**Product:** a hand garlic press that clears its own holes

**Who it is for and why**
- Home cooks who press garlic often and dislike picking skin out of the holes.
- A mid-priced tool. Cost matters, but it must feel solid and keep a smooth, bright finish.

**Use**
- Takes an unpeeled clove up to 30 × 20 × 15 mm. The skin stays behind.
- Pulp comes out in strands no thicker than 2.5 mm.
- No more than 1 mm of pulp is left under the pressing face.
- No piece over 1 mm escapes other than through the holes.
- Every hole is cleared without a separate tool. Nothing can come off and get lost.

**Force and strength**
- A 200 N squeeze puts at least 550 N on the clove.
- A 300 N squeeze on the handles leaves no lasting bend.

**Size and hand**
- Closed: at most 210 mm long and 60 mm in the other two directions.
- At most 350 g.
- At most 50 mm across the closed handles where the hand holds them.
- At least 12 mm of finger room between the closed handles.
- Secure in a wet hand.

**Environment and standards**
- Garlic juice, salt, and hot soapy water after each use. Dishwasher use is welcome but not essential.
- No hidden space where juice can collect.
- Materials meet the food-contact rules of the EU and the US.
- It mates with no other product.

**Volume and supply**
- 100,000 a year.
- We assemble and pack in house and have a small tool room. Regional suppliers offer sheet-metal work, forging, machining, moulding, casting, wire goods, welding and surface finishing.

# The design

**What the brief comes down to**

- 550 N from 200 N needs a lever ratio of at least 2.75.
- A hand centres about 40 mm from the handle's tip. In a press about 190 mm long, inside the 210 mm limit, that puts it some 140 mm from a hinge at the other end.
- Load cases: a 200 N squeeze in normal use, and 300 N as proof. A hand that slides outward moves the load to about 156 mm from the hinge.
- Cleaning has to push skin back out of the holes, the way it came.

**Design decisions**

1. **Hinge at the nose, with the cup between hinge and hand.** The alternative is a pliers layout, with the hinge between cup and hand. There the handles and jaws block each other before the plunger's back can reach the outside of the sieve. With a nose hinge, one lever can swing right round. The sieve's centre is 44.5 mm from the pivot and the grip's is 142 mm, so the ratio is 3.19 and 200 N gives 638 N.

2. **Cleaning pins on the plunger's back.** A loose comb gets lost. Pins on the pressing face would drive skin out into the food. Pins on the back enter the holes from outside and lift the skin into the cup. The sieve's outer face and the pad's face lie on planes through the pivot, at 22.5° and 18°, so they meet flat after a swing of 360 − 22.5 − 18 = 319.5°.

3. **A fixed plunger in a curved cup.** A plunger hung on its own pin could run in a straight cup, but it adds a joint and its back would not arrive square to the holes. A fixed plunger moves on an arc: its far lower edge, 61 mm from the pivot, shifts about 3.7 mm lengthwise over the last 24°. A straight wall would leave that as a gap, so the bore follows the arc. The closed gap is 0.3 mm at the plunger's ends and 0.45 mm at its sides.

4. **52 holes, 2.2 mm at the inside.** They widen to 3 × 2.6 mm outside, so pulp does not wedge and the die can draw. The floor is 2 mm thick. The pins taper from 1.7 to 1.3 mm and are 3.2 mm long, so they stand 1.2 mm through it.

5. **A fork and tongue that pass each other.** The fork must be open for the tongue to swing through, which leaves a way out for pulp. A ramp floors the slot, and an arc of 12.5 mm radius on the tongue runs 0.3 mm from the ramp's nose and shuts it.

6. **Zinc levers with a ribbed neck.** At 80 mm from the pivot, 200 N × 62 mm = 12.4 N·m. The section has about 520 mm⁴ and 5.3 mm to the rib's crest, which gives about 125 MPa, and 188 MPa at 300 N. Zinc alloy 5 yields near 220 MPa. Die-cast aluminium, at roughly 160 MPa, would need a deeper neck. Stainless steel would suit a dishwasher, but a cast or welded steel cup costs too much for a mid-priced tool. Without the rib, the same working gives about 240 MPa at 300 N.

7. **A hollow plunger, closed by the pin pad.** The hollow saves about 14 cm³, or some 90 g. A solid plunger would take the press past 350 g. A web and two bosses back the 1.3 mm face. The pad's lip plugs the mouth against juice.

8. **Lugs end the stroke.** Each is 7.2 mm tall and 95 mm from the pivot, where the ribs end too. Under the fingers, the ribs would leave 8.8 mm of the 12 mm needed, and the lugs nothing. They meet with the plunger 0.3 mm off the floor, so a harder squeeze passes from lug to lug and spares the sieve. With the hand at the grip's centre, and before notches are counted, the necks bear it: 300 N × 47 mm = 14.1 N·m at the lugs, against 18.6 N·m at 80 mm from the pivot when a clove resists. Past the lugs, the necks' backs swell early toward the bolsters to make up for the ribs. At 300 N that gives about 135 MPa beside the lugs, where an even back would give 190 MPa, and about 140 MPa where the grips' spines begin.

9. **A shouldered rivet.** A screw could work loose. The rivet's shoulder seats in the far cheek, so closing its tail cannot pinch the tongue. At 300 N on the grip's centre the clove pushes back with 300 × 142 / 44.5 = 957 N, 22.5° off the hand's line. That leaves about 690 N on the pivot, or 18 MPa in double shear on the 4.9 mm shank.

10. **Soft grips moulded in place.** A pushed-on sleeve can creep off and lets water under it. Each grip covers a two-walled metal spine between two bolsters and runs through two 2.5 mm cross-holes.

**Making 100,000 a year**

- **Both levers:** hot-chamber zinc die casting in two-part dies, which also core the sieve and the hollow plunger. The dies open 6° off the cup's axis, along the plunger's mean path, so the bore can follow the arc. Walls carry 1 to 3° of draft, and a round dish thins each heel so that it sinks less. The cheeks and tongue are shaved in the trim die to 6.0 and 5.85 mm. Pivot, peg and key holes are drilled in a jig. Then the levers are tumbled and plated with copper, nickel and chrome.
- **Rivet:** cold headed from 304 stainless wire in two blows, tumbled and passivated. The 9.4 mm head stays under twice the shank's diameter.
- **Pin pad:** food-grade acetal, injection moulded in a two-plate mould. Acetal glues badly, so ribbed pegs hold it.
- **Grips:** TPE moulded onto the plated levers. Both seats are alike, so one mould serves both.
- **Bought in:** no catalogue parts; every piece is made to drawing.

**Assembly**

1. Check the plated levers for blisters, burrs and blocked holes.
2. Mould a grip onto each lever.
3. Press the pad into the plunger's dry back. Its pegs are 3 and 2.5 mm size, so it fits one way only.
4. Lower the plunger into the cup, with the tongue between the cheeks.
5. Push the rivet through and roll its tail over.
6. Swing the lever through its whole range, then wash, dry and pack.

**Check against the brief**

| Target | Verdict |
|---|---|
| Clove 30 × 20 × 15 mm | Met: the bore is about 34 × 32 mm at mid-depth, and 22 mm deep at its centre. Whether the skin stays behind is to be tested |
| Strands up to 2.5 mm | Met: 2.2 mm |
| Up to 1 mm of pulp left | Met: 0.3 mm under the face, about 0.7 mm at its rounded edge |
| No piece over 1 mm escapes | Missed at the start: an estimated 1.6 mm at 24° open, where the plunger has just entered. Bore and plunger must be reshaped to keep this gap within 1 mm, with the bore cast tighter and machined to shape if draft forbids it |
| Every hole cleared, nothing loose | One fixed pin per hole; clearing, and the pad's press fit in hot water, to be tested |
| 550 N from 200 N | Met: 638 N at the grip's centre |
| No bend at 300 N | Missed by the sums, and still to be tested. The neck's plain section holds at the grip's centre (188 MPa), but its rib's end does not, and I expect small notches at the cup and plunger to yield locally; at 156 mm the neck's rib just yields too (about 230 MPa). The necks need thicker backs by the heels, the ribs a gentler run-out there and the notches larger radii, with new sums for these, the ribs' ends, the lugs' roots and the sharp corners where the spines begin (about 205 MPa there at 156 mm, before any notch is counted), and first sums for the sieve and the plunger's 1.3 mm face, which take 957 N; this adds weight |
| 210 × 60 × 60 mm | Met: 188 × 52 × 40 mm |
| 350 g | About 300 g, estimated; to be weighed |
| 50 mm across the handles | Met: 41.6 mm |
| 12 mm finger room | Met: 14.4 mm between the plates, along the 83 mm from the lugs to the handles' tips. The ribs, 8.8 mm apart, and the lugs stay on the necks, clear of the fingers |
| Wet grip | To be tested |
| Bright finish, juice, salt, hot water | To be tested |
| Dishwasher | Missed: alkali attacks zinc, so it is washed by hand |
| No hidden space | Missed at the hinge, whose running gaps can hold juice; whether water rinses gaps this fine is to be tested. For the buyer: if it does, is that enough, as a hinge that comes apart could get lost? The pad's lip and the grips' edges are to be tested |
| Food contact | To be tested |
| Mid-range cost | Not costed; parts, plating and tools are to be priced before release |

**Trade-offs**

- The ribs narrow the gap between the necks to 8.8 mm, but the necks need them. I accept that there, as the fingers lie further out.
- Where a rib meets its heel, I estimate 340 MPa in local compression at 200 N. That is past the 220 MPa yield in normal use, so this one I don't accept: the rib must run out more gradually into the heel, as a larger radius there would make the casting sink.
- The hinge's side play of 0.15 mm over 18.3 mm of cheek lets the farthest pins wander about 0.45 mm. Their tips have (2.6 − 1.3) / 2 = 0.65 mm on each side as they enter, but at full depth their 0.25 mm root radius leaves only about 0.2 mm. Plating halves the play, so the outermost pins may still just rub; their root radius must shrink, and the fit is then to be tested.
- The heels are thick and may be porous inside. The first castings are to be cut open there; if pores come near the surface, the dishes must go deeper.

**To do next**

None of these changes is in the model that follows. Steps 1, 2 and 4 hold up its release, as does a no in step 3.

1. Redraw the necks by the heels, the ribs' ends, the notches and the pins' roots, and repeat the stress sums, adding the sieve and the plunger's face.
2. Settle the shape of bore and plunger with the die caster.
3. Test whether the hinge rinses clean, and put the hinge question to the buyer.
4. Price the parts, plating and tools.

design.py (build123d, millimetres) builds the pieces and their assembly, and ends with product, the parts list, where each made piece names the folder of its shop programs. Its other words: bodies: what moves as one, the first standing still; joins: how the copies of a body hold; joints: a tree, each at 0 in the pose drawn; holds_by: the pair that keeps a setting, or hand, or load; stops: copies that meet at the end of a range; order: each copy with the way it comes from, and how far; show: about six seconds of the product at work; stands: false if it is held, hung or bolted down; set: formed after fitting; yearly: how many are made in a year; spec: the ratings, loads, sizes and flows of such a product.

FILE: design.py
"""Self-cleaning garlic press: two die-cast levers on one rivet, two soft grips and a pin pad."""
from math import asin, copysign, cos, degrees, hypot, radians, sin, tan

from build123d import *


# The levers are drawn closed: pivot at the origin along z, handles toward +x, cup toward -y
DIE_TILT = 6  # the dies open this far off y, along the plunger's mean path, so that the bore can follow its arc
DRAFT, CORE_DRAFT, SEAT_DRAFT = 1, 2, 3
SMALL_R, EDGE_R, END_R = 0.5, 0.8, 1.5

# Hinge
NOSE_R, NOSE_L, FORK_W, FORK_FLARE = 6, 28, 12, 4
SLOT_W, SLOT_L = 6, 22.5
SIDE_PLAY, CHEEK_FLAT, TONGUE_FLAT = 0.15, 12.3, 25.5  # cheeks and tongue are shaved flat this far from the rivet; plating halves the play
CAST_SLOT_W, CAST_TONGUE_W, TONGUE_DRAFT, TONGUE_SLANT = 5.1, 6.6, 1.5, 25  # before shaving; the tongue's stock runs out at its root
HEAD_D, HEAD_H, HEAD_RIM = 9.4, 2.8, 0.6
PIVOT_D, TAIL_D, PIVOT_PLAY = 5, 4, 0.1
SHOULDER_Z, SHOULDER_H, HEAD_GAP = -4, 0.3, 0.2  # the rivet seats on its shoulder, so setting it can't pinch the tongue
SET_D, TUBE_D, TUBE_Z, TUBE_POINT = 5.7, 2.9, -5.4, 0.6  # the tail is tubular, and rolls over before the shank can swell in the tongue

# The slot opens into the cup as a chute. A ramp floors it, and an arc on the tongue shuts it at the ramp's nose
CHUTE_W, CHUTE_L = 6.1, 30
RAMP_H, RAMP_T, RAMP_R = 3.6, 1.2, 0.4  # its height counts from the sieve's outer face

# Cup and plunger are lofted through ovals, one at each level: near x, far x, width
LEVELS = (-26, -18, -10, -2, NOSE_R, 14, 22)
CUP = [(23.8, 57.2, 33), (23.6, 60.8, 35.2), (23.4, 63.5, 37), (23.2, 65.3, 38.6), (23, 66.6, 40)]
PLUNGER = [(24.6, 54.9, 30), (26.4, 57.8, 30.3), (26.9, 59.8, 31), (27.5, 60.9, 31.4), (26.9, 62.1, 32), (25, 63.6, 33.5), (25, 66, 35.6)]
HOLLOW = [(27.7, 53.6, 28.1), (28.4, 56.2, 28.4), (29, 57.6, 28.8), (29.7, 58.6, 29.1), (30.3, 59.6, 29.4), (31, 60.6, 29.7), (31.6, 61.6, 30)]
END_GAP, SIDE_GAP, CLOSED_GAP = 0.3, 0.45, 0.3  # at the plunger's ends, at its sides and under it
SIEVE_T, FACE_T = 2, 1.3
BLEND_R = 4.5  # leads the bending from fork and heel into the cup's wall; as wide under the fork as beside it

# Sieve and pad lie on planes through the pivot, so they meet flat when the lever is swung back
SIEVE_ANGLE, PAD_ANGLE, SIEVE_R = 22.5, 18, 44.5
COLUMNS, COLUMN_PITCH, ROW_PITCH = (5, 8, 9, 8, 9, 8, 5), 4.4, 3.2
HOLE_D, MOUTH_L, MOUTH_W = 2.2, 3, 2.6
PAD_L, PAD_W, PAD_T, PAD_SHIFT = 37.5, 32.5, 2.4, 2
PIN_D, PIN_TIP, PIN_L, ROOT_R = 1.7, 1.3, 3.2, 0.25
SOCKET_NEAR, SOCKET_FAR, SOCKET_W, SOCKET_H, SOCKET_DRAFT = -15.2, 19.2, 30.7, 3.3, 6  # the mouth of the plunger's hollow, under the pad
LIP_L, LIP_T, LIP_TIGHT, LIP_DRAFT = 3, 0.9, 0.15, 0.5  # the pad's lip plugs it, this tight on each side, and keeps juice and water out
PAD_PEGS = ((-11, 3), (13, 2.5))  # place and diameter: unlike, so the pad fits one way only
PEG_L, STEM_L, PEG_HOLE_L, LEAD_IN, COLLAR_L, COLLAR_TIGHT = 6, 3, 6.2, 0.4, 2, 0.1
PEG_RIBS, PEG_RIB_R, PEG_TIGHT, PEG_LEAD = 5, 0.3, 0.4, 20  # the pegs' ribs crush in their holes
BOSSES, BOSS_L = ((31, 5.8), (59.8, 6.2)), 14  # place and width of each, and their length
WEB_T, WEB_TOP = 1, 29  # web and bosses thicken downward from this height
DIP_AT, DIP_R, DIP_H = 1.5, 14, 3.5  # the web's edge dips between the bosses, and leads the pull past the far peg's hole

# Handles: heights count outward from the grip's seat
CUP_SEAT_Y, PLUNGER_SEAT_Y = -2.5, 17.5
HANDLE_W, PLATE_T, CAMBER = 13.5, 2.8, 1.2
HEEL_X, HEEL_SLANT, HEEL_R, HEEL_BLEND_R = 73.5, 24, 4, 2
DISH_R, DISH_FLARE = 4.7, 10  # a round dish, which a fingertip wipes out, keeps each heel from sinking
CUP_DISH, PLUNGER_DISH = (70, 4.4), (68.2, 17.3)  # one runs out toward the handle, the other lies on the back, away from the pulp
NECK_X, NECK_ROOT, NECK_H, NECK_R = 58, 4.2, 3.6, 1.5
SWELL_X, SWELL_L, BOLSTER_H, BOLSTER_R = 91, 19, 6.8, 4  # the back swells early, to make up for the rib where it ends
TIP_X, TIP_Y, TIP_SLANT, TIP_R = 182, -1.2, 18, 4
RIB_W, RIB_H, RIB_FLARE = 4.4, 2.8, 1.1  # neck and rib grow toward the heel, as the bending does
GUSSET_AT, GUSSET_R, GUSSET_W, GUSSET_BLEND_R = (63.5, -4), 6, 3.5, 1
LUG_X, LUG_L, LUG_W, LUG_TAPER = 95, 5.5, 9, 8  # rib and lug end short of the fingers
GRIP_X, GRIP_L, GRIP_H, GRIP_R, GRIP_BOW = 142, 61, 10.8, 5, 170
GRIP_SLANT = DIE_TILT + CORE_DRAFT  # of the grip's ends
SPINE_W, SPINE_H, SPINE_CREST, GROOVE_W = 7.4, 8, -5, 3  # the grip covers a grooved spine
KEY_D, KEY_Y, KEY_PITCH = 2.5, 2, 36  # and runs through two holes across it

SQUEEZE, PROOF_LOAD, CLOVE_FORCE = 200, 300, 600  # newtons
AJAR = 3.5
SWING = 360 - SIEVE_ANGLE - PAD_ANGLE


def slope(angle):
    return tan(radians(angle))


BORE = [(near - END_GAP, far + END_GAP, width + 2 * SIDE_GAP) for near, far, width in PLUNGER]
# The ramp's round nose, along and above the sieve, stands as near the rivet as the swung-back tongue lets it
RAMP_Y = RAMP_H - RAMP_T / 2
RAMP_X = (NOSE_R + CLOSED_GAP + RAMP_T / 2 - RAMP_Y * cos(radians(PAD_ANGLE))) / sin(radians(PAD_ANGLE))
SHUTTER_R = hypot(RAMP_X, RAMP_Y) - RAMP_T / 2 - END_GAP
TONGUE_W = SLOT_W - SIDE_PLAY
HOLES = [((i - len(COLUMNS) // 2) * COLUMN_PITCH, (j - (n - 1) / 2) * ROW_PITCH) for i, n in enumerate(COLUMNS) for j in range(n)]
LUG_H = (PLUNGER_SEAT_Y - CUP_SEAT_Y) / 2 - PLATE_T  # the lugs meet and end the stroke
CUP_HEEL, PLUNGER_HEEL = NOSE_R - CUP_SEAT_Y, PLUNGER_SEAT_Y - NOSE_R - CLOSED_GAP
CHEEK_Z = FORK_W / 2 - (NOSE_R - SET_D / 2) * slope(DRAFT)  # where the rivet's tail meets the drafted cheek
UNDER_HEAD = FORK_W / 2 + HEAD_GAP
DRAW = Rot(0, 0, -DIE_TILT)
ALONG_SIEVE = Rot(0, 0, -SIEVE_ANGLE)
SIEVE = Plane(ALONG_SIEVE * Pos(SIEVE_R, 0) * Rot(-90, 0, 0))  # outer face; its z points into the cup
PAD = Plane(Rot(0, 0, PAD_ANGLE) * Pos(SIEVE_R, 0) * Rot(-90, 0, 0))  # its z points along the pins
BACK = PAD.offset(-PAD_T)
CUP_HANDLE = Pos(0, CUP_SEAT_Y) * Rot(180, 0, 0)
PLUNGER_HANDLE = Pos(0, PLUNGER_SEAT_Y)
ON_HANDLE = Pos(GRIP_X, 0)
ON_BASE = (Align.CENTER, Align.CENTER, Align.MIN)


def level(y, x=0):
    """The plane parallel to the cup's rim at height y."""
    return Plane((x, y, 0), x_dir=(1, 0, 0), z_dir=(0, 1, 0))


def across(x):
    """The plane square to the handle at x."""
    return Plane((x, 0, 0), x_dir=(0, 0, -1), z_dir=(1, 0, 0))


def outline_on(part, plane):
    """The edges of a part's faces on a plane."""
    return part.faces().filter_by(plane).filter_by(lambda face: plane.contains(face.center())).edges()


def flanks(width, y, lean):
    """A long wedge that drafts the sides of what it trims: width wide at height y, and narrowing upward by lean."""
    reach = 2 * HANDLE_W
    low, high = width / 2 + reach * slope(lean), width / 2 - reach * slope(lean)
    with BuildPart() as wedge:
        with BuildSketch(across(0)):
            Polygon((-low, y - reach), (low, y - reach), (high, y + reach), (-high, y + reach), align=None)
        extrude(amount=2 * TIP_X, both=True)
    return wedge.part


def block(plane, length, width, height, taper, flare=0):
    """A tapered block with rounded edges, standing on a plane. Its near end is wider by flare."""
    x, far, near = length / 2, width / 2, (width + flare) / 2
    with BuildPart() as body:
        with BuildSketch():
            Polygon((-x, -near), (x, -far), (x, far), (-x, near), align=None)
        extrude(amount=height, taper=taper)
        fillet(body.edges() - body.edges().group_by(Axis.Z)[0], EDGE_R)
    return plane * body.part


def oval_body(ovals, floor):
    """A loft through ovals, cut off parallel to the sieve at the height floor."""
    with BuildPart() as body:
        for y, (near, far, width) in zip(LEVELS, ovals):
            with BuildSketch(level(y, (near + far) / 2)):
                with BuildLine():
                    for start in (0, 180):
                        EllipticalCenterArc((0, 0), (far - near) / 2, width / 2, start, arc_size=180)
                make_face()
        loft()
        split(bisect_by=SIEVE.offset(floor))
    return body.part


def crown(height, corner, lean):
    """The D section of a handle's back."""
    side = height - CAMBER
    top = HANDLE_W / 2 - side * slope(lean)
    with BuildSketch() as section:
        with BuildLine():
            Polyline((-top, side), (-HANDLE_W / 2, 0), (HANDLE_W / 2, 0), (top, side))
            ThreePointArc((top, side), (0, height), (-top, side))
        make_face()
        fillet(section.vertices().group_by(Axis.Y)[-1], corner)
    return section.sketch


def bow():
    """The arched outside of a grip, before its ends are trimmed."""
    centre, arc = Axis((0, GRIP_H - GRIP_BOW, 0), (0, 0, 1)), 30
    with BuildPart() as body:
        with BuildSketch(across(0)):
            add(crown(GRIP_H, GRIP_R, SEAT_DRAFT))
        revolve(axis=centre, revolution_arc=arc)
    return body.part.rotate(centre, -arc / 2)


def seat():
    """The room for a grip, between a handle's bolsters and round the arched spine that stiffens it."""
    with BuildPart() as spine:
        with BuildSketch():
            Rectangle(GRIP_L + 2 * SWELL_L, 2 * GRIP_H)
            with Locations((SPINE_CREST, SPINE_H - GRIP_BOW)):
                Circle(GRIP_BOW, mode=Mode.INTERSECT)
        extrude(amount=HANDLE_W, both=True)
        add(flanks(SPINE_W, 0, CORE_DRAFT), mode=Mode.INTERSECT)
        add(flanks(GROOVE_W, 0, -CORE_DRAFT), mode=Mode.SUBTRACT)
        fillet(spine.edges().filter_by(GeomType.ELLIPSE), SMALL_R)
    with BuildPart() as room:
        with BuildSketch():
            Trapezoid(GRIP_L + 4 * GRIP_H * slope(GRIP_SLANT), 2 * GRIP_H, 90 + GRIP_SLANT, align=(Align.CENTER, Align.MIN))
        extrude(amount=HANDLE_W, both=True)
        add(spine.part, mode=Mode.SUBTRACT)
        fillet(room.edges().group_by(Axis.Y)[0], SMALL_R)
    return room.part


def keys():
    """The two holes across a spine, or what fills them."""
    with BuildPart() as pair:
        with Locations((0, KEY_Y)), GridLocations(KEY_PITCH, 0, 2, 1):
            Cylinder(KEY_D / 2, HANDLE_W)
    return pair.part


def handle(heel, lean):
    """Heel, neck, bolsters, spine, rib and lug of either lever. The sides lean toward the parting of its die."""
    foot = HEEL_X + (heel - PLATE_T) * slope(HEEL_SLANT)
    with BuildPart() as bar:
        with BuildSketch() as side:
            Polygon((NECK_X, 0), (NECK_X, -heel), (HEEL_X, -heel), (foot, -PLATE_T), (TIP_X + 1, -PLATE_T), (TIP_X + 1, 0), align=None)
            fillet(side.vertices().sort_by_distance((foot, -PLATE_T))[0], HEEL_R)
            fillet(side.vertices().sort_by_distance((HEEL_X, -heel))[0], END_R)
        extrude(amount=HANDLE_W, both=True)
        add(flanks(HANDLE_W, 0, lean), mode=Mode.INTERSECT)
        # The back tapers along the neck, swells to the bolsters, and ends in a slanted tip
        for x, height in ((NECK_X, NECK_ROOT), (SWELL_X, NECK_H)):
            with BuildSketch(across(x)):
                add(crown(height, NECK_R, lean))
        loft(ruled=True)
        for angle in range(0, 181, 30):
            share = (1 - cos(radians(angle))) / 2
            with BuildSketch(across(SWELL_X + SWELL_L * angle / 180)):
                add(crown(*(a + share * (b - a) for a, b in ((NECK_H, BOLSTER_H), (NECK_R, BOLSTER_R), (lean, DRAFT)))))
        loft()
        with BuildSketch(across(SWELL_X + SWELL_L)):
            add(crown(BOLSTER_H, BOLSTER_R, DRAFT))
        extrude(amount=TIP_X - SWELL_X - SWELL_L)
        with BuildSketch() as tip:
            top = (TIP_X - (GRIP_H - TIP_Y) * slope(TIP_SLANT), GRIP_H)
            bottom = (TIP_X + (heel + TIP_Y) * slope(copysign(DIE_TILT, lean)), -heel)
            Polygon((TIP_X + 1, -heel), (TIP_X + 1, GRIP_H), top, (TIP_X, TIP_Y), bottom, align=None)
            fillet(tip.vertices().sort_by_distance((TIP_X, TIP_Y))[0], TIP_R)
        extrude(amount=HANDLE_W, both=True, mode=Mode.SUBTRACT)
        fillet(bar.edges(Select.NEW).filter_by(Axis.Z, reverse=True), END_R)
        add(ON_HANDLE * seat(), mode=Mode.SUBTRACT)
        # Rib and stop lug on the inner face
        rib = block(-level(-PLATE_T, (HEEL_X + LUG_X) / 2), LUG_X - HEEL_X, RIB_W, RIB_H, CORE_DRAFT, RIB_FLARE)
        add(rib + block(-level(-PLATE_T, LUG_X), LUG_L, LUG_W, LUG_H, LUG_TAPER))
        fillet(bar.edges(Select.NEW), SMALL_R)
    return bar.part


def dish(centre, radius=DISH_R):
    """The ball-ended core of a heel."""
    with BuildPart() as core:
        with BuildSketch():
            with BuildLine():
                ball = CenterArc((0, 0), radius, -90, 90 - DISH_FLARE)
                side = PolarLine(ball @ 1, 2 * radius, 90 - DISH_FLARE)
                Polyline(side @ 1, (0, 2 * radius), ball @ 0)
            make_face()
        revolve(axis=Axis.Y)
    return Pos(centre) * DRAW * core.part


def nose():
    """The outline of fork and tongue."""
    with BuildSketch() as outline:
        with BuildLine():
            hub = CenterArc((0, 0), NOSE_R, 90, 180 - FORK_FLARE)
            jaw = PolarLine(hub @ 1, NOSE_L, -FORK_FLARE)
            Polyline(jaw @ 1, (NOSE_L, NOSE_R), hub @ 0)
        make_face()
    return outline.sketch


def waisted(width, y):
    """A gap that is cored from both sides, narrowest at height y."""
    return flanks(width, y, CORE_DRAFT) + flanks(width, y, -CORE_DRAFT)


def fork_slot(machined):
    """The room between the cheeks. Beyond their flats the ramp floors it, as a chute that empties into the cup."""
    with BuildPart() as slot:
        with BuildSketch() as side:
            Rectangle(2 * SLOT_L, 2 * FORK_W)
            with Locations(ALONG_SIEVE * Pos(0, RAMP_Y)):
                Rectangle(CHUTE_L, CHUTE_L, align=(Align.MIN, Align.MIN))
                SlotCenterPoint((CHUTE_L, 0), (RAMP_X, 0), RAMP_T, mode=Mode.SUBTRACT)
            fillet(side.vertices().sort_by_distance((SLOT_L, -NOSE_R))[0], END_R)
        extrude(amount=SLOT_W, both=True)
        add(ALONG_SIEVE * waisted(CHUTE_W, RAMP_Y), mode=Mode.INTERSECT)
        ramp = slot.edges().filter_by_position(Axis.X, SHUTTER_R, SLOT_L + RAMP_T).filter_by_position(Axis.Y, -FORK_W, 0)
        fillet(ramp.filter_by(Axis.Z, reverse=True), RAMP_R)
        split(bisect_by=Plane(DRAW * across(CHEEK_FLAT).location))
        flats = Box(2 * CHEEK_FLAT, 2 * FORK_W, SLOT_W, mode=Mode.PRIVATE)
        add(DRAW * (flats if machined else flats & waisted(CAST_SLOT_W, 0)))
    return slot.part


def tongue():
    """An arc about the rivet shuts the chute at the ramp's nose all through the stroke; the edge behind it sweeps the ramp."""
    with BuildPart() as blade:
        with BuildSketch() as side:
            add(nose())
            Circle(SHUTTER_R, mode=Mode.INTERSECT)
            start, end = [(ALONG_SIEVE * Pos(x, RAMP_H + CLOSED_GAP)).position for x in (0, CHUTE_L)]
            Polygon(start, end, (end.X, NOSE_R), (0, NOSE_R), align=None)
            fillet(side.vertices().filter_by_position(Axis.X, NOSE_R, SLOT_L).filter_by_position(Axis.Y, -FORK_W, 0), RAMP_T / 2 + END_GAP)
        extrude(amount=CAST_TONGUE_W, both=True)
        add(Rot(0, 0, TONGUE_SLANT) * flanks(CAST_TONGUE_W, 0, -TONGUE_DRAFT), mode=Mode.INTERSECT)
        fillet(blade.edges().filter_by(Axis.Z, reverse=True) - blade.edges().group_by(Axis.X)[-1], EDGE_R)
    return blade.part


def socket_at(depth):
    """Near end, far end and width of the pad's socket. It lets the pad in at its near end, and the die's core out at the far one."""
    inward = depth * slope(SOCKET_DRAFT)
    return SOCKET_NEAR + inward, SOCKET_FAR - depth * slope(PAD_ANGLE + DIE_TILT + CORE_DRAFT), SOCKET_W - 2 * inward


def pad_oval(near, far, width, grown=0):
    """An oval on the pad's axes, grown all round."""
    with BuildSketch() as oval, Locations(((near + far) / 2, 0)):
        Ellipse((far - near) / 2 + grown, width / 2 + grown)
    return oval.sketch


def stepped_pin(play, top, end):
    """The stepped pivot bore, or less its play the rivet's shank, between two heights."""
    shank, tail = (PIVOT_D - play) / 2, (TAIL_D - play) / 2
    with BuildPart() as pin:
        with BuildSketch(Plane.XZ):
            Polygon((0, top), (0, end), (tail, end), (tail, SHOULDER_Z - SHOULDER_H), (shank, SHOULDER_Z), (shank, top), align=None)
        revolve(axis=Axis.Z)
    return pin.part


def sieve_hole():
    """It widens outward, so pulp doesn't wedge. One side follows the die's draw, the other the way of the pad's pin."""
    shift = SIEVE_T * slope(SIEVE_ANGLE - DIE_TILT + SEAT_DRAFT) - (MOUTH_L - HOLE_D) / 2
    with BuildPart() as hole:
        with BuildSketch(), Locations((shift, 0)):
            Ellipse(MOUTH_L / 2, MOUTH_W / 2)
        with BuildSketch(Plane.XY.offset(SIEVE_T)):
            Circle(HOLE_D / 2)
        loft()
    return hole.part


def make_cup_lever(machined=True):
    with BuildPart() as gusset:
        with Locations(GUSSET_AT):
            Cylinder(GUSSET_R, HANDLE_W, rotation=(0, 0, 180))
        add(flanks(GUSSET_W, GUSSET_AT[1], -CORE_DRAFT), mode=Mode.INTERSECT)
        fillet(gusset.edges().filter_by(GeomType.ELLIPSE), EDGE_R)
    with BuildPart() as lever:
        # Nose, handle and cup
        with BuildSketch():
            add(nose())
        extrude(amount=FORK_W, both=True)
        add(flanks(FORK_W, NOSE_R, -DRAFT), mode=Mode.INTERSECT)
        add(CUP_HANDLE * handle(CUP_HEEL, DRAFT))
        add(oval_body(CUP, -BLEND_R))
        fillet(lever.edges(Select.NEW), BLEND_R)
        with BuildSketch(SIEVE):
            Circle(SIEVE_R - SLOT_L)
        extrude(amount=-2 * BLEND_R, mode=Mode.SUBTRACT)
        fillet(outline_on(lever, level(NOSE_R)).filter_by(Axis.Z, reverse=True) + outline_on(lever, SIEVE), EDGE_R)
        add(gusset.part)
        fillet(lever.edges(Select.NEW), GUSSET_BLEND_R)
        add(dish(CUP_DISH), mode=Mode.SUBTRACT)
        fillet(lever.edges(Select.NEW), SMALL_R)
        # Bore, sieve and slot
        add(oval_body(BORE, SIEVE_T), mode=Mode.SUBTRACT)
        fillet(lever.edges(Select.NEW), END_R)
        fillet(outline_on(lever, SIEVE.offset(SIEVE_T)), SMALL_R)
        with Locations(SIEVE), Locations(*HOLES):
            add(sieve_hole(), mode=Mode.SUBTRACT)
        add(fork_slot(machined), mode=Mode.SUBTRACT)
        if machined:
            add(stepped_pin(0, FORK_W, -FORK_W), mode=Mode.SUBTRACT)
            add(CUP_HANDLE * ON_HANDLE * keys(), mode=Mode.SUBTRACT)
    return lever.part

def make_plunger_lever(machined=True):
    # The plunger is cored from its back, round a web that backs the face and two bosses for the pad's pegs
    with BuildPart() as hollow:
        add(oval_body(HOLLOW, SIEVE_T + CLOSED_GAP + FACE_T))
        with BuildSketch(Plane(DRAW * (-level(WEB_TOP)).location)):
            Rectangle(HEEL_X, WEB_T, align=(Align.MIN, Align.CENTER))
            for x, width in BOSSES:
                with Locations((x, 0)):
                    SlotOverall(BOSS_L, width)
        extrude(amount=LEVELS[-1] - LEVELS[0], taper=-DRAFT, mode=Mode.SUBTRACT)
        fillet(hollow.edges() - outline_on(hollow, level(LEVELS[-1])), EDGE_R)
        with Locations(BACK.from_local_coords((DIP_AT, 0, DIP_R - DIP_H - SOCKET_H))):
            Cylinder(DIP_R, FORK_W)
    with BuildPart() as socket:
        for depth in (0, SOCKET_H):
            with BuildSketch(BACK.offset(-depth)):
                add(pad_oval(*socket_at(depth)))
        loft()
        fillet(outline_on(socket, BACK.offset(-SOCKET_H)), SMALL_R)
    with BuildPart() as lever:
        # Handle, plunger and tongue
        add(PLUNGER_HANDLE * handle(PLUNGER_HEEL, -DRAFT))
        split(bisect_by=-BACK)
        fillet(outline_on(lever, level(NOSE_R + CLOSED_GAP)).filter_by(Axis.Z, reverse=True), EDGE_R)
        add(oval_body(PLUNGER, SIEVE_T + CLOSED_GAP).split(-BACK))
        fillet(lever.edges(Select.NEW), HEEL_BLEND_R)
        fillet(outline_on(lever, BACK), EDGE_R)
        fillet(outline_on(lever, SIEVE.offset(SIEVE_T + CLOSED_GAP)), EDGE_R)
        add(tongue())
        fillet(lever.edges(Select.NEW).filter_by_position(Axis.Y, -FORK_W, NOSE_R - 1), SMALL_R)
        # Cores
        add(dish(PLUNGER_DISH), mode=Mode.SUBTRACT)
        fillet(lever.edges(Select.NEW), SMALL_R)
        add(socket.part, mode=Mode.SUBTRACT)
        add(hollow.part, mode=Mode.SUBTRACT)
        if machined:
            with Locations(DRAW), Locations((0, 0, TONGUE_W), (0, 0, -TONGUE_W)):
                Box(2 * TONGUE_FLAT, 2 * FORK_W, TONGUE_W, mode=Mode.SUBTRACT)
            Hole(PIVOT_D / 2)
            add(PLUNGER_HANDLE * ON_HANDLE * keys(), mode=Mode.SUBTRACT)
            for place, diameter in PAD_PEGS:
                with Locations(BACK.offset(-SOCKET_H)), Locations((place, 0)):
                    Hole(diameter / 2, PEG_HOLE_L)
    return lever.part

def ribbed_peg(hole):
    """A peg for a drilled hole, standing on its tapered tip: ribs hold it, a collar centres it and a stem spans the socket."""
    core = (hole + PEG_TIGHT) / 2 - PEG_RIB_R
    tip, stem = core - LEAD_IN * slope(PEG_LEAD), hole / 2 + PEG_RIB_R
    with BuildPart() as peg:
        with BuildSketch():
            Circle(core)
            with PolarLocations(core, PEG_RIBS):
                Circle(PEG_RIB_R)
        extrude(amount=PEG_L)
        Cone(tip, tip + PEG_L * slope(PEG_LEAD), PEG_L, align=ON_BASE, mode=Mode.INTERSECT)
        with Locations((0, 0, PEG_L - COLLAR_L)):
            Cylinder((hole + COLLAR_TIGHT) / 2, COLLAR_L, align=ON_BASE)
        with Locations((0, 0, PEG_L)):
            Cone(stem, stem + STEM_L * slope(DRAFT), STEM_L, align=ON_BASE)
    return peg.part


def sealing_lip():
    """A thin oval skirt, standing on its rounded end, which is larger than the socket and presses on it all round."""
    seal = socket_at(LIP_L - ROOT_R)
    with BuildPart() as lip:
        for grown, draft, mode in ((LIP_TIGHT, LIP_DRAFT, Mode.ADD), (LIP_TIGHT - LIP_T, -LIP_DRAFT, Mode.SUBTRACT)):
            for z in (0, LIP_L):
                with BuildSketch(Plane.XY.offset(z)):
                    add(pad_oval(*seal, grown + z * slope(draft)))
            loft(mode=mode)
        fillet(lip.edges().group_by(Axis.Z)[0], ROOT_R)
    return lip.part


def make_pin_pad():
    with BuildPart() as pad:
        with BuildSketch(), Locations((PAD_SHIFT, 0)):
            Ellipse(PAD_L / 2, PAD_W / 2)
        extrude(amount=-PAD_T)
        fillet(pad.edges().sort_by(Axis.Z)[-1], SMALL_R)
        with Locations(*HOLES):
            Cone(PIN_D / 2, PIN_TIP / 2, PIN_L, align=ON_BASE)
        fillet(pad.edges().group_by(Axis.Z)[-1], SMALL_R)
        for place, diameter in PAD_PEGS:
            with Locations((place, 0, -PAD_T - STEM_L - PEG_L)):
                add(ribbed_peg(diameter))
        fillet(pad.edges().filter_by(GeomType.CIRCLE).filter_by_position(Axis.Z, -PAD_T - ROOT_R, ROOT_R), ROOT_R)
        with Locations((0, 0, -PAD_T - LIP_L)):
            add(sealing_lip())
        fillet(pad.edges(Select.LAST).group_by(Axis.Z)[-1], ROOT_R)
    return pad.part


def make_grip():
    with BuildPart() as grip:
        add(seat())
        add(keys())
        add(bow(), mode=Mode.INTERSECT)
    return grip.part


def rivet_blank(end):
    """The rivet before it is set, with its tubular tail reaching down to end."""
    with BuildPart() as blank:
        with BuildSketch(Plane.XZ.shift_origin((0, 0, UNDER_HEAD))) as head:
            with BuildLine():
                rim = Polyline((0, HEAD_H), (0, 0), (HEAD_D / 2, 0), (HEAD_D / 2, HEAD_RIM))
                TangentArc(rim @ 0, rim @ 1, tangent=(1, 0))
            make_face()
            fillet(head.vertices().group_by(Axis.X)[-1], HEAD_RIM / 2)
        revolve(axis=Axis.Z)
        add(stepped_pin(PIVOT_PLAY, UNDER_HEAD, end))
        with BuildSketch(Plane.XZ):
            Polygon((0, TUBE_Z + TUBE_POINT), (0, end), (TUBE_D / 2, end), (TUBE_D / 2, TUBE_Z), align=None)
        revolve(axis=Axis.Z, mode=Mode.SUBTRACT)
    return blank.part


def make_rivet():
    roll, wall = (SET_D - TUBE_D) / 4, (TAIL_D - PIVOT_PLAY - TUBE_D) / 2
    with BuildPart() as rivet:
        add(rivet_blank(-CHEEK_Z))
        with BuildSketch(Plane.XZ), Locations((SET_D / 2 - roll, -CHEEK_Z)):
            Circle(roll)
            Circle(roll - wall, mode=Mode.SUBTRACT)
            Rectangle(SET_D, SET_D, align=(Align.CENTER, Align.MIN), mode=Mode.SUBTRACT)
        revolve(axis=Axis.Z)
    return rivet.part


RIM_NEAR, RIM_FAR, RIM_W = CUP[-1]
RIM_X = (RIM_NEAR + RIM_FAR) / 2
FALL = (RIM_W - HANDLE_W) / 2 / (TIP_X - END_R - RIM_X)
LYING = Pos(0, 0, RIM_W / 2 + RIM_X * FALL) * Rot(0, degrees(asin(FALL)), 0)
SWUNG = LYING * Rot(0, 0, AJAR)

if __name__ == "__main__":
    grip = make_grip()
    assembly = Compound(children=[
        LYING * make_cup_lever(),  # Cup lever-1
        SWUNG * make_plunger_lever(),  # Plunger lever-1
        LYING * make_rivet(),  # Rivet-1
        SWUNG * PAD.location * make_pin_pad(),  # Pin pad-1
        LYING * CUP_HANDLE * ON_HANDLE * grip,  # Grip-1
        SWUNG * PLUNGER_HANDLE * ON_HANDLE * grip,  # Grip-2
    ])

product = {
    "name": "Self-cleaning garlic press",
    "yearly": 100000,
    "pieces": {
        "Cup lever": {"folder": "cup_lever", "material": "zinc", "finish": "chrome"},  # both levers are alloy 5 (ZnAl4Cu1)
        "Plunger lever": {"folder": "plunger_lever", "material": "zinc", "finish": "chrome"},
        "Rivet": {"folder": "rivet", "material": "stainless steel 304", "finish": "stainless steel", "set": True},
        "Pin pad": {"folder": "pin_pad", "material": "acetal (POM)", "finish": "white plastic"},
        "Grip": {"folder": "grip", "material": "TPE", "finish": "#58585a plastic"},
    },
    "bodies": {
        "cup lever": ["Cup lever-1", "Grip-1", "Rivet-1"],
        "plunger lever": ["Plunger lever-1", "Grip-2", "Pin pad-1"],
    },
    "joins": [
        ["Grip-1", "Cup lever-1", "overmould"],
        ["Grip-2", "Plunger lever-1", "overmould"],
        ["Pin pad-1", "Plunger lever-1", "press"],
        ["Rivet-1", "Cup lever-1", "stake"],
    ],
    "joints": [{"name": "swing", "type": "hinge", "on": "cup lever", "moves": "plunger lever",
                "at": LYING.position, "axis": LYING.z_axis.direction, "range": [-AJAR, SWING - AJAR], "holds_by": "hand"}],
    "stops": [
        {"joint": "swing", "at": -AJAR, "between": ["Plunger lever-1", "Cup lever-1"]},
        {"joint": "swing", "at": SWING - AJAR, "between": ["Pin pad-1", "Cup lever-1"]},
    ],
    "order": [
        {"put": ["Cup lever-1"]},
        {"put": ["Grip-1"], "from": -LYING.y_axis.direction, "travel": 20},  # moulded on, not pushed on
        {"group": "plunger", "steps": [
            {"put": ["Plunger lever-1"]},
            {"put": ["Grip-2"], "from": SWUNG.y_axis.direction, "travel": 20},  # moulded on, not pushed on
            {"put": ["Pin pad-1"], "from": (SWUNG * PAD.location).z_axis.direction, "travel": 20},
        ]},
        {"put": ["@plunger"], "from": (LYING * DRAW).y_axis.direction, "travel": 40},
        {"put": ["Rivet-1"], "from": LYING.z_axis.direction, "travel": 30},
    ],
    "show": [
        {"move": {"swing": 80}, "seconds": 1},
        {"move": {"swing": -AJAR}, "seconds": 1.2},
        {"move": {"swing": SWING - AJAR}, "seconds": 2.2},
        {"move": {"swing": 0}, "seconds": 1.8},
    ],
    "stands": False,
    "spec": {
        "size": [190, None, None],
        "grams": 300,
        # The clove's moment in N mm; it acts only while the plunger is in the cup
        "work": [{"drive": "swing", "by": "hand", "out": "swing", "travel": SWING, "newtons": CLOVE_FORCE * SIEVE_R}],
        "loads": [{"joint": "swing", "newtons": SQUEEZE}, {"on": "Grip-2", "newtons": PROOF_LOAD, "way": -SWUNG.y_axis.direction}],
    },
}
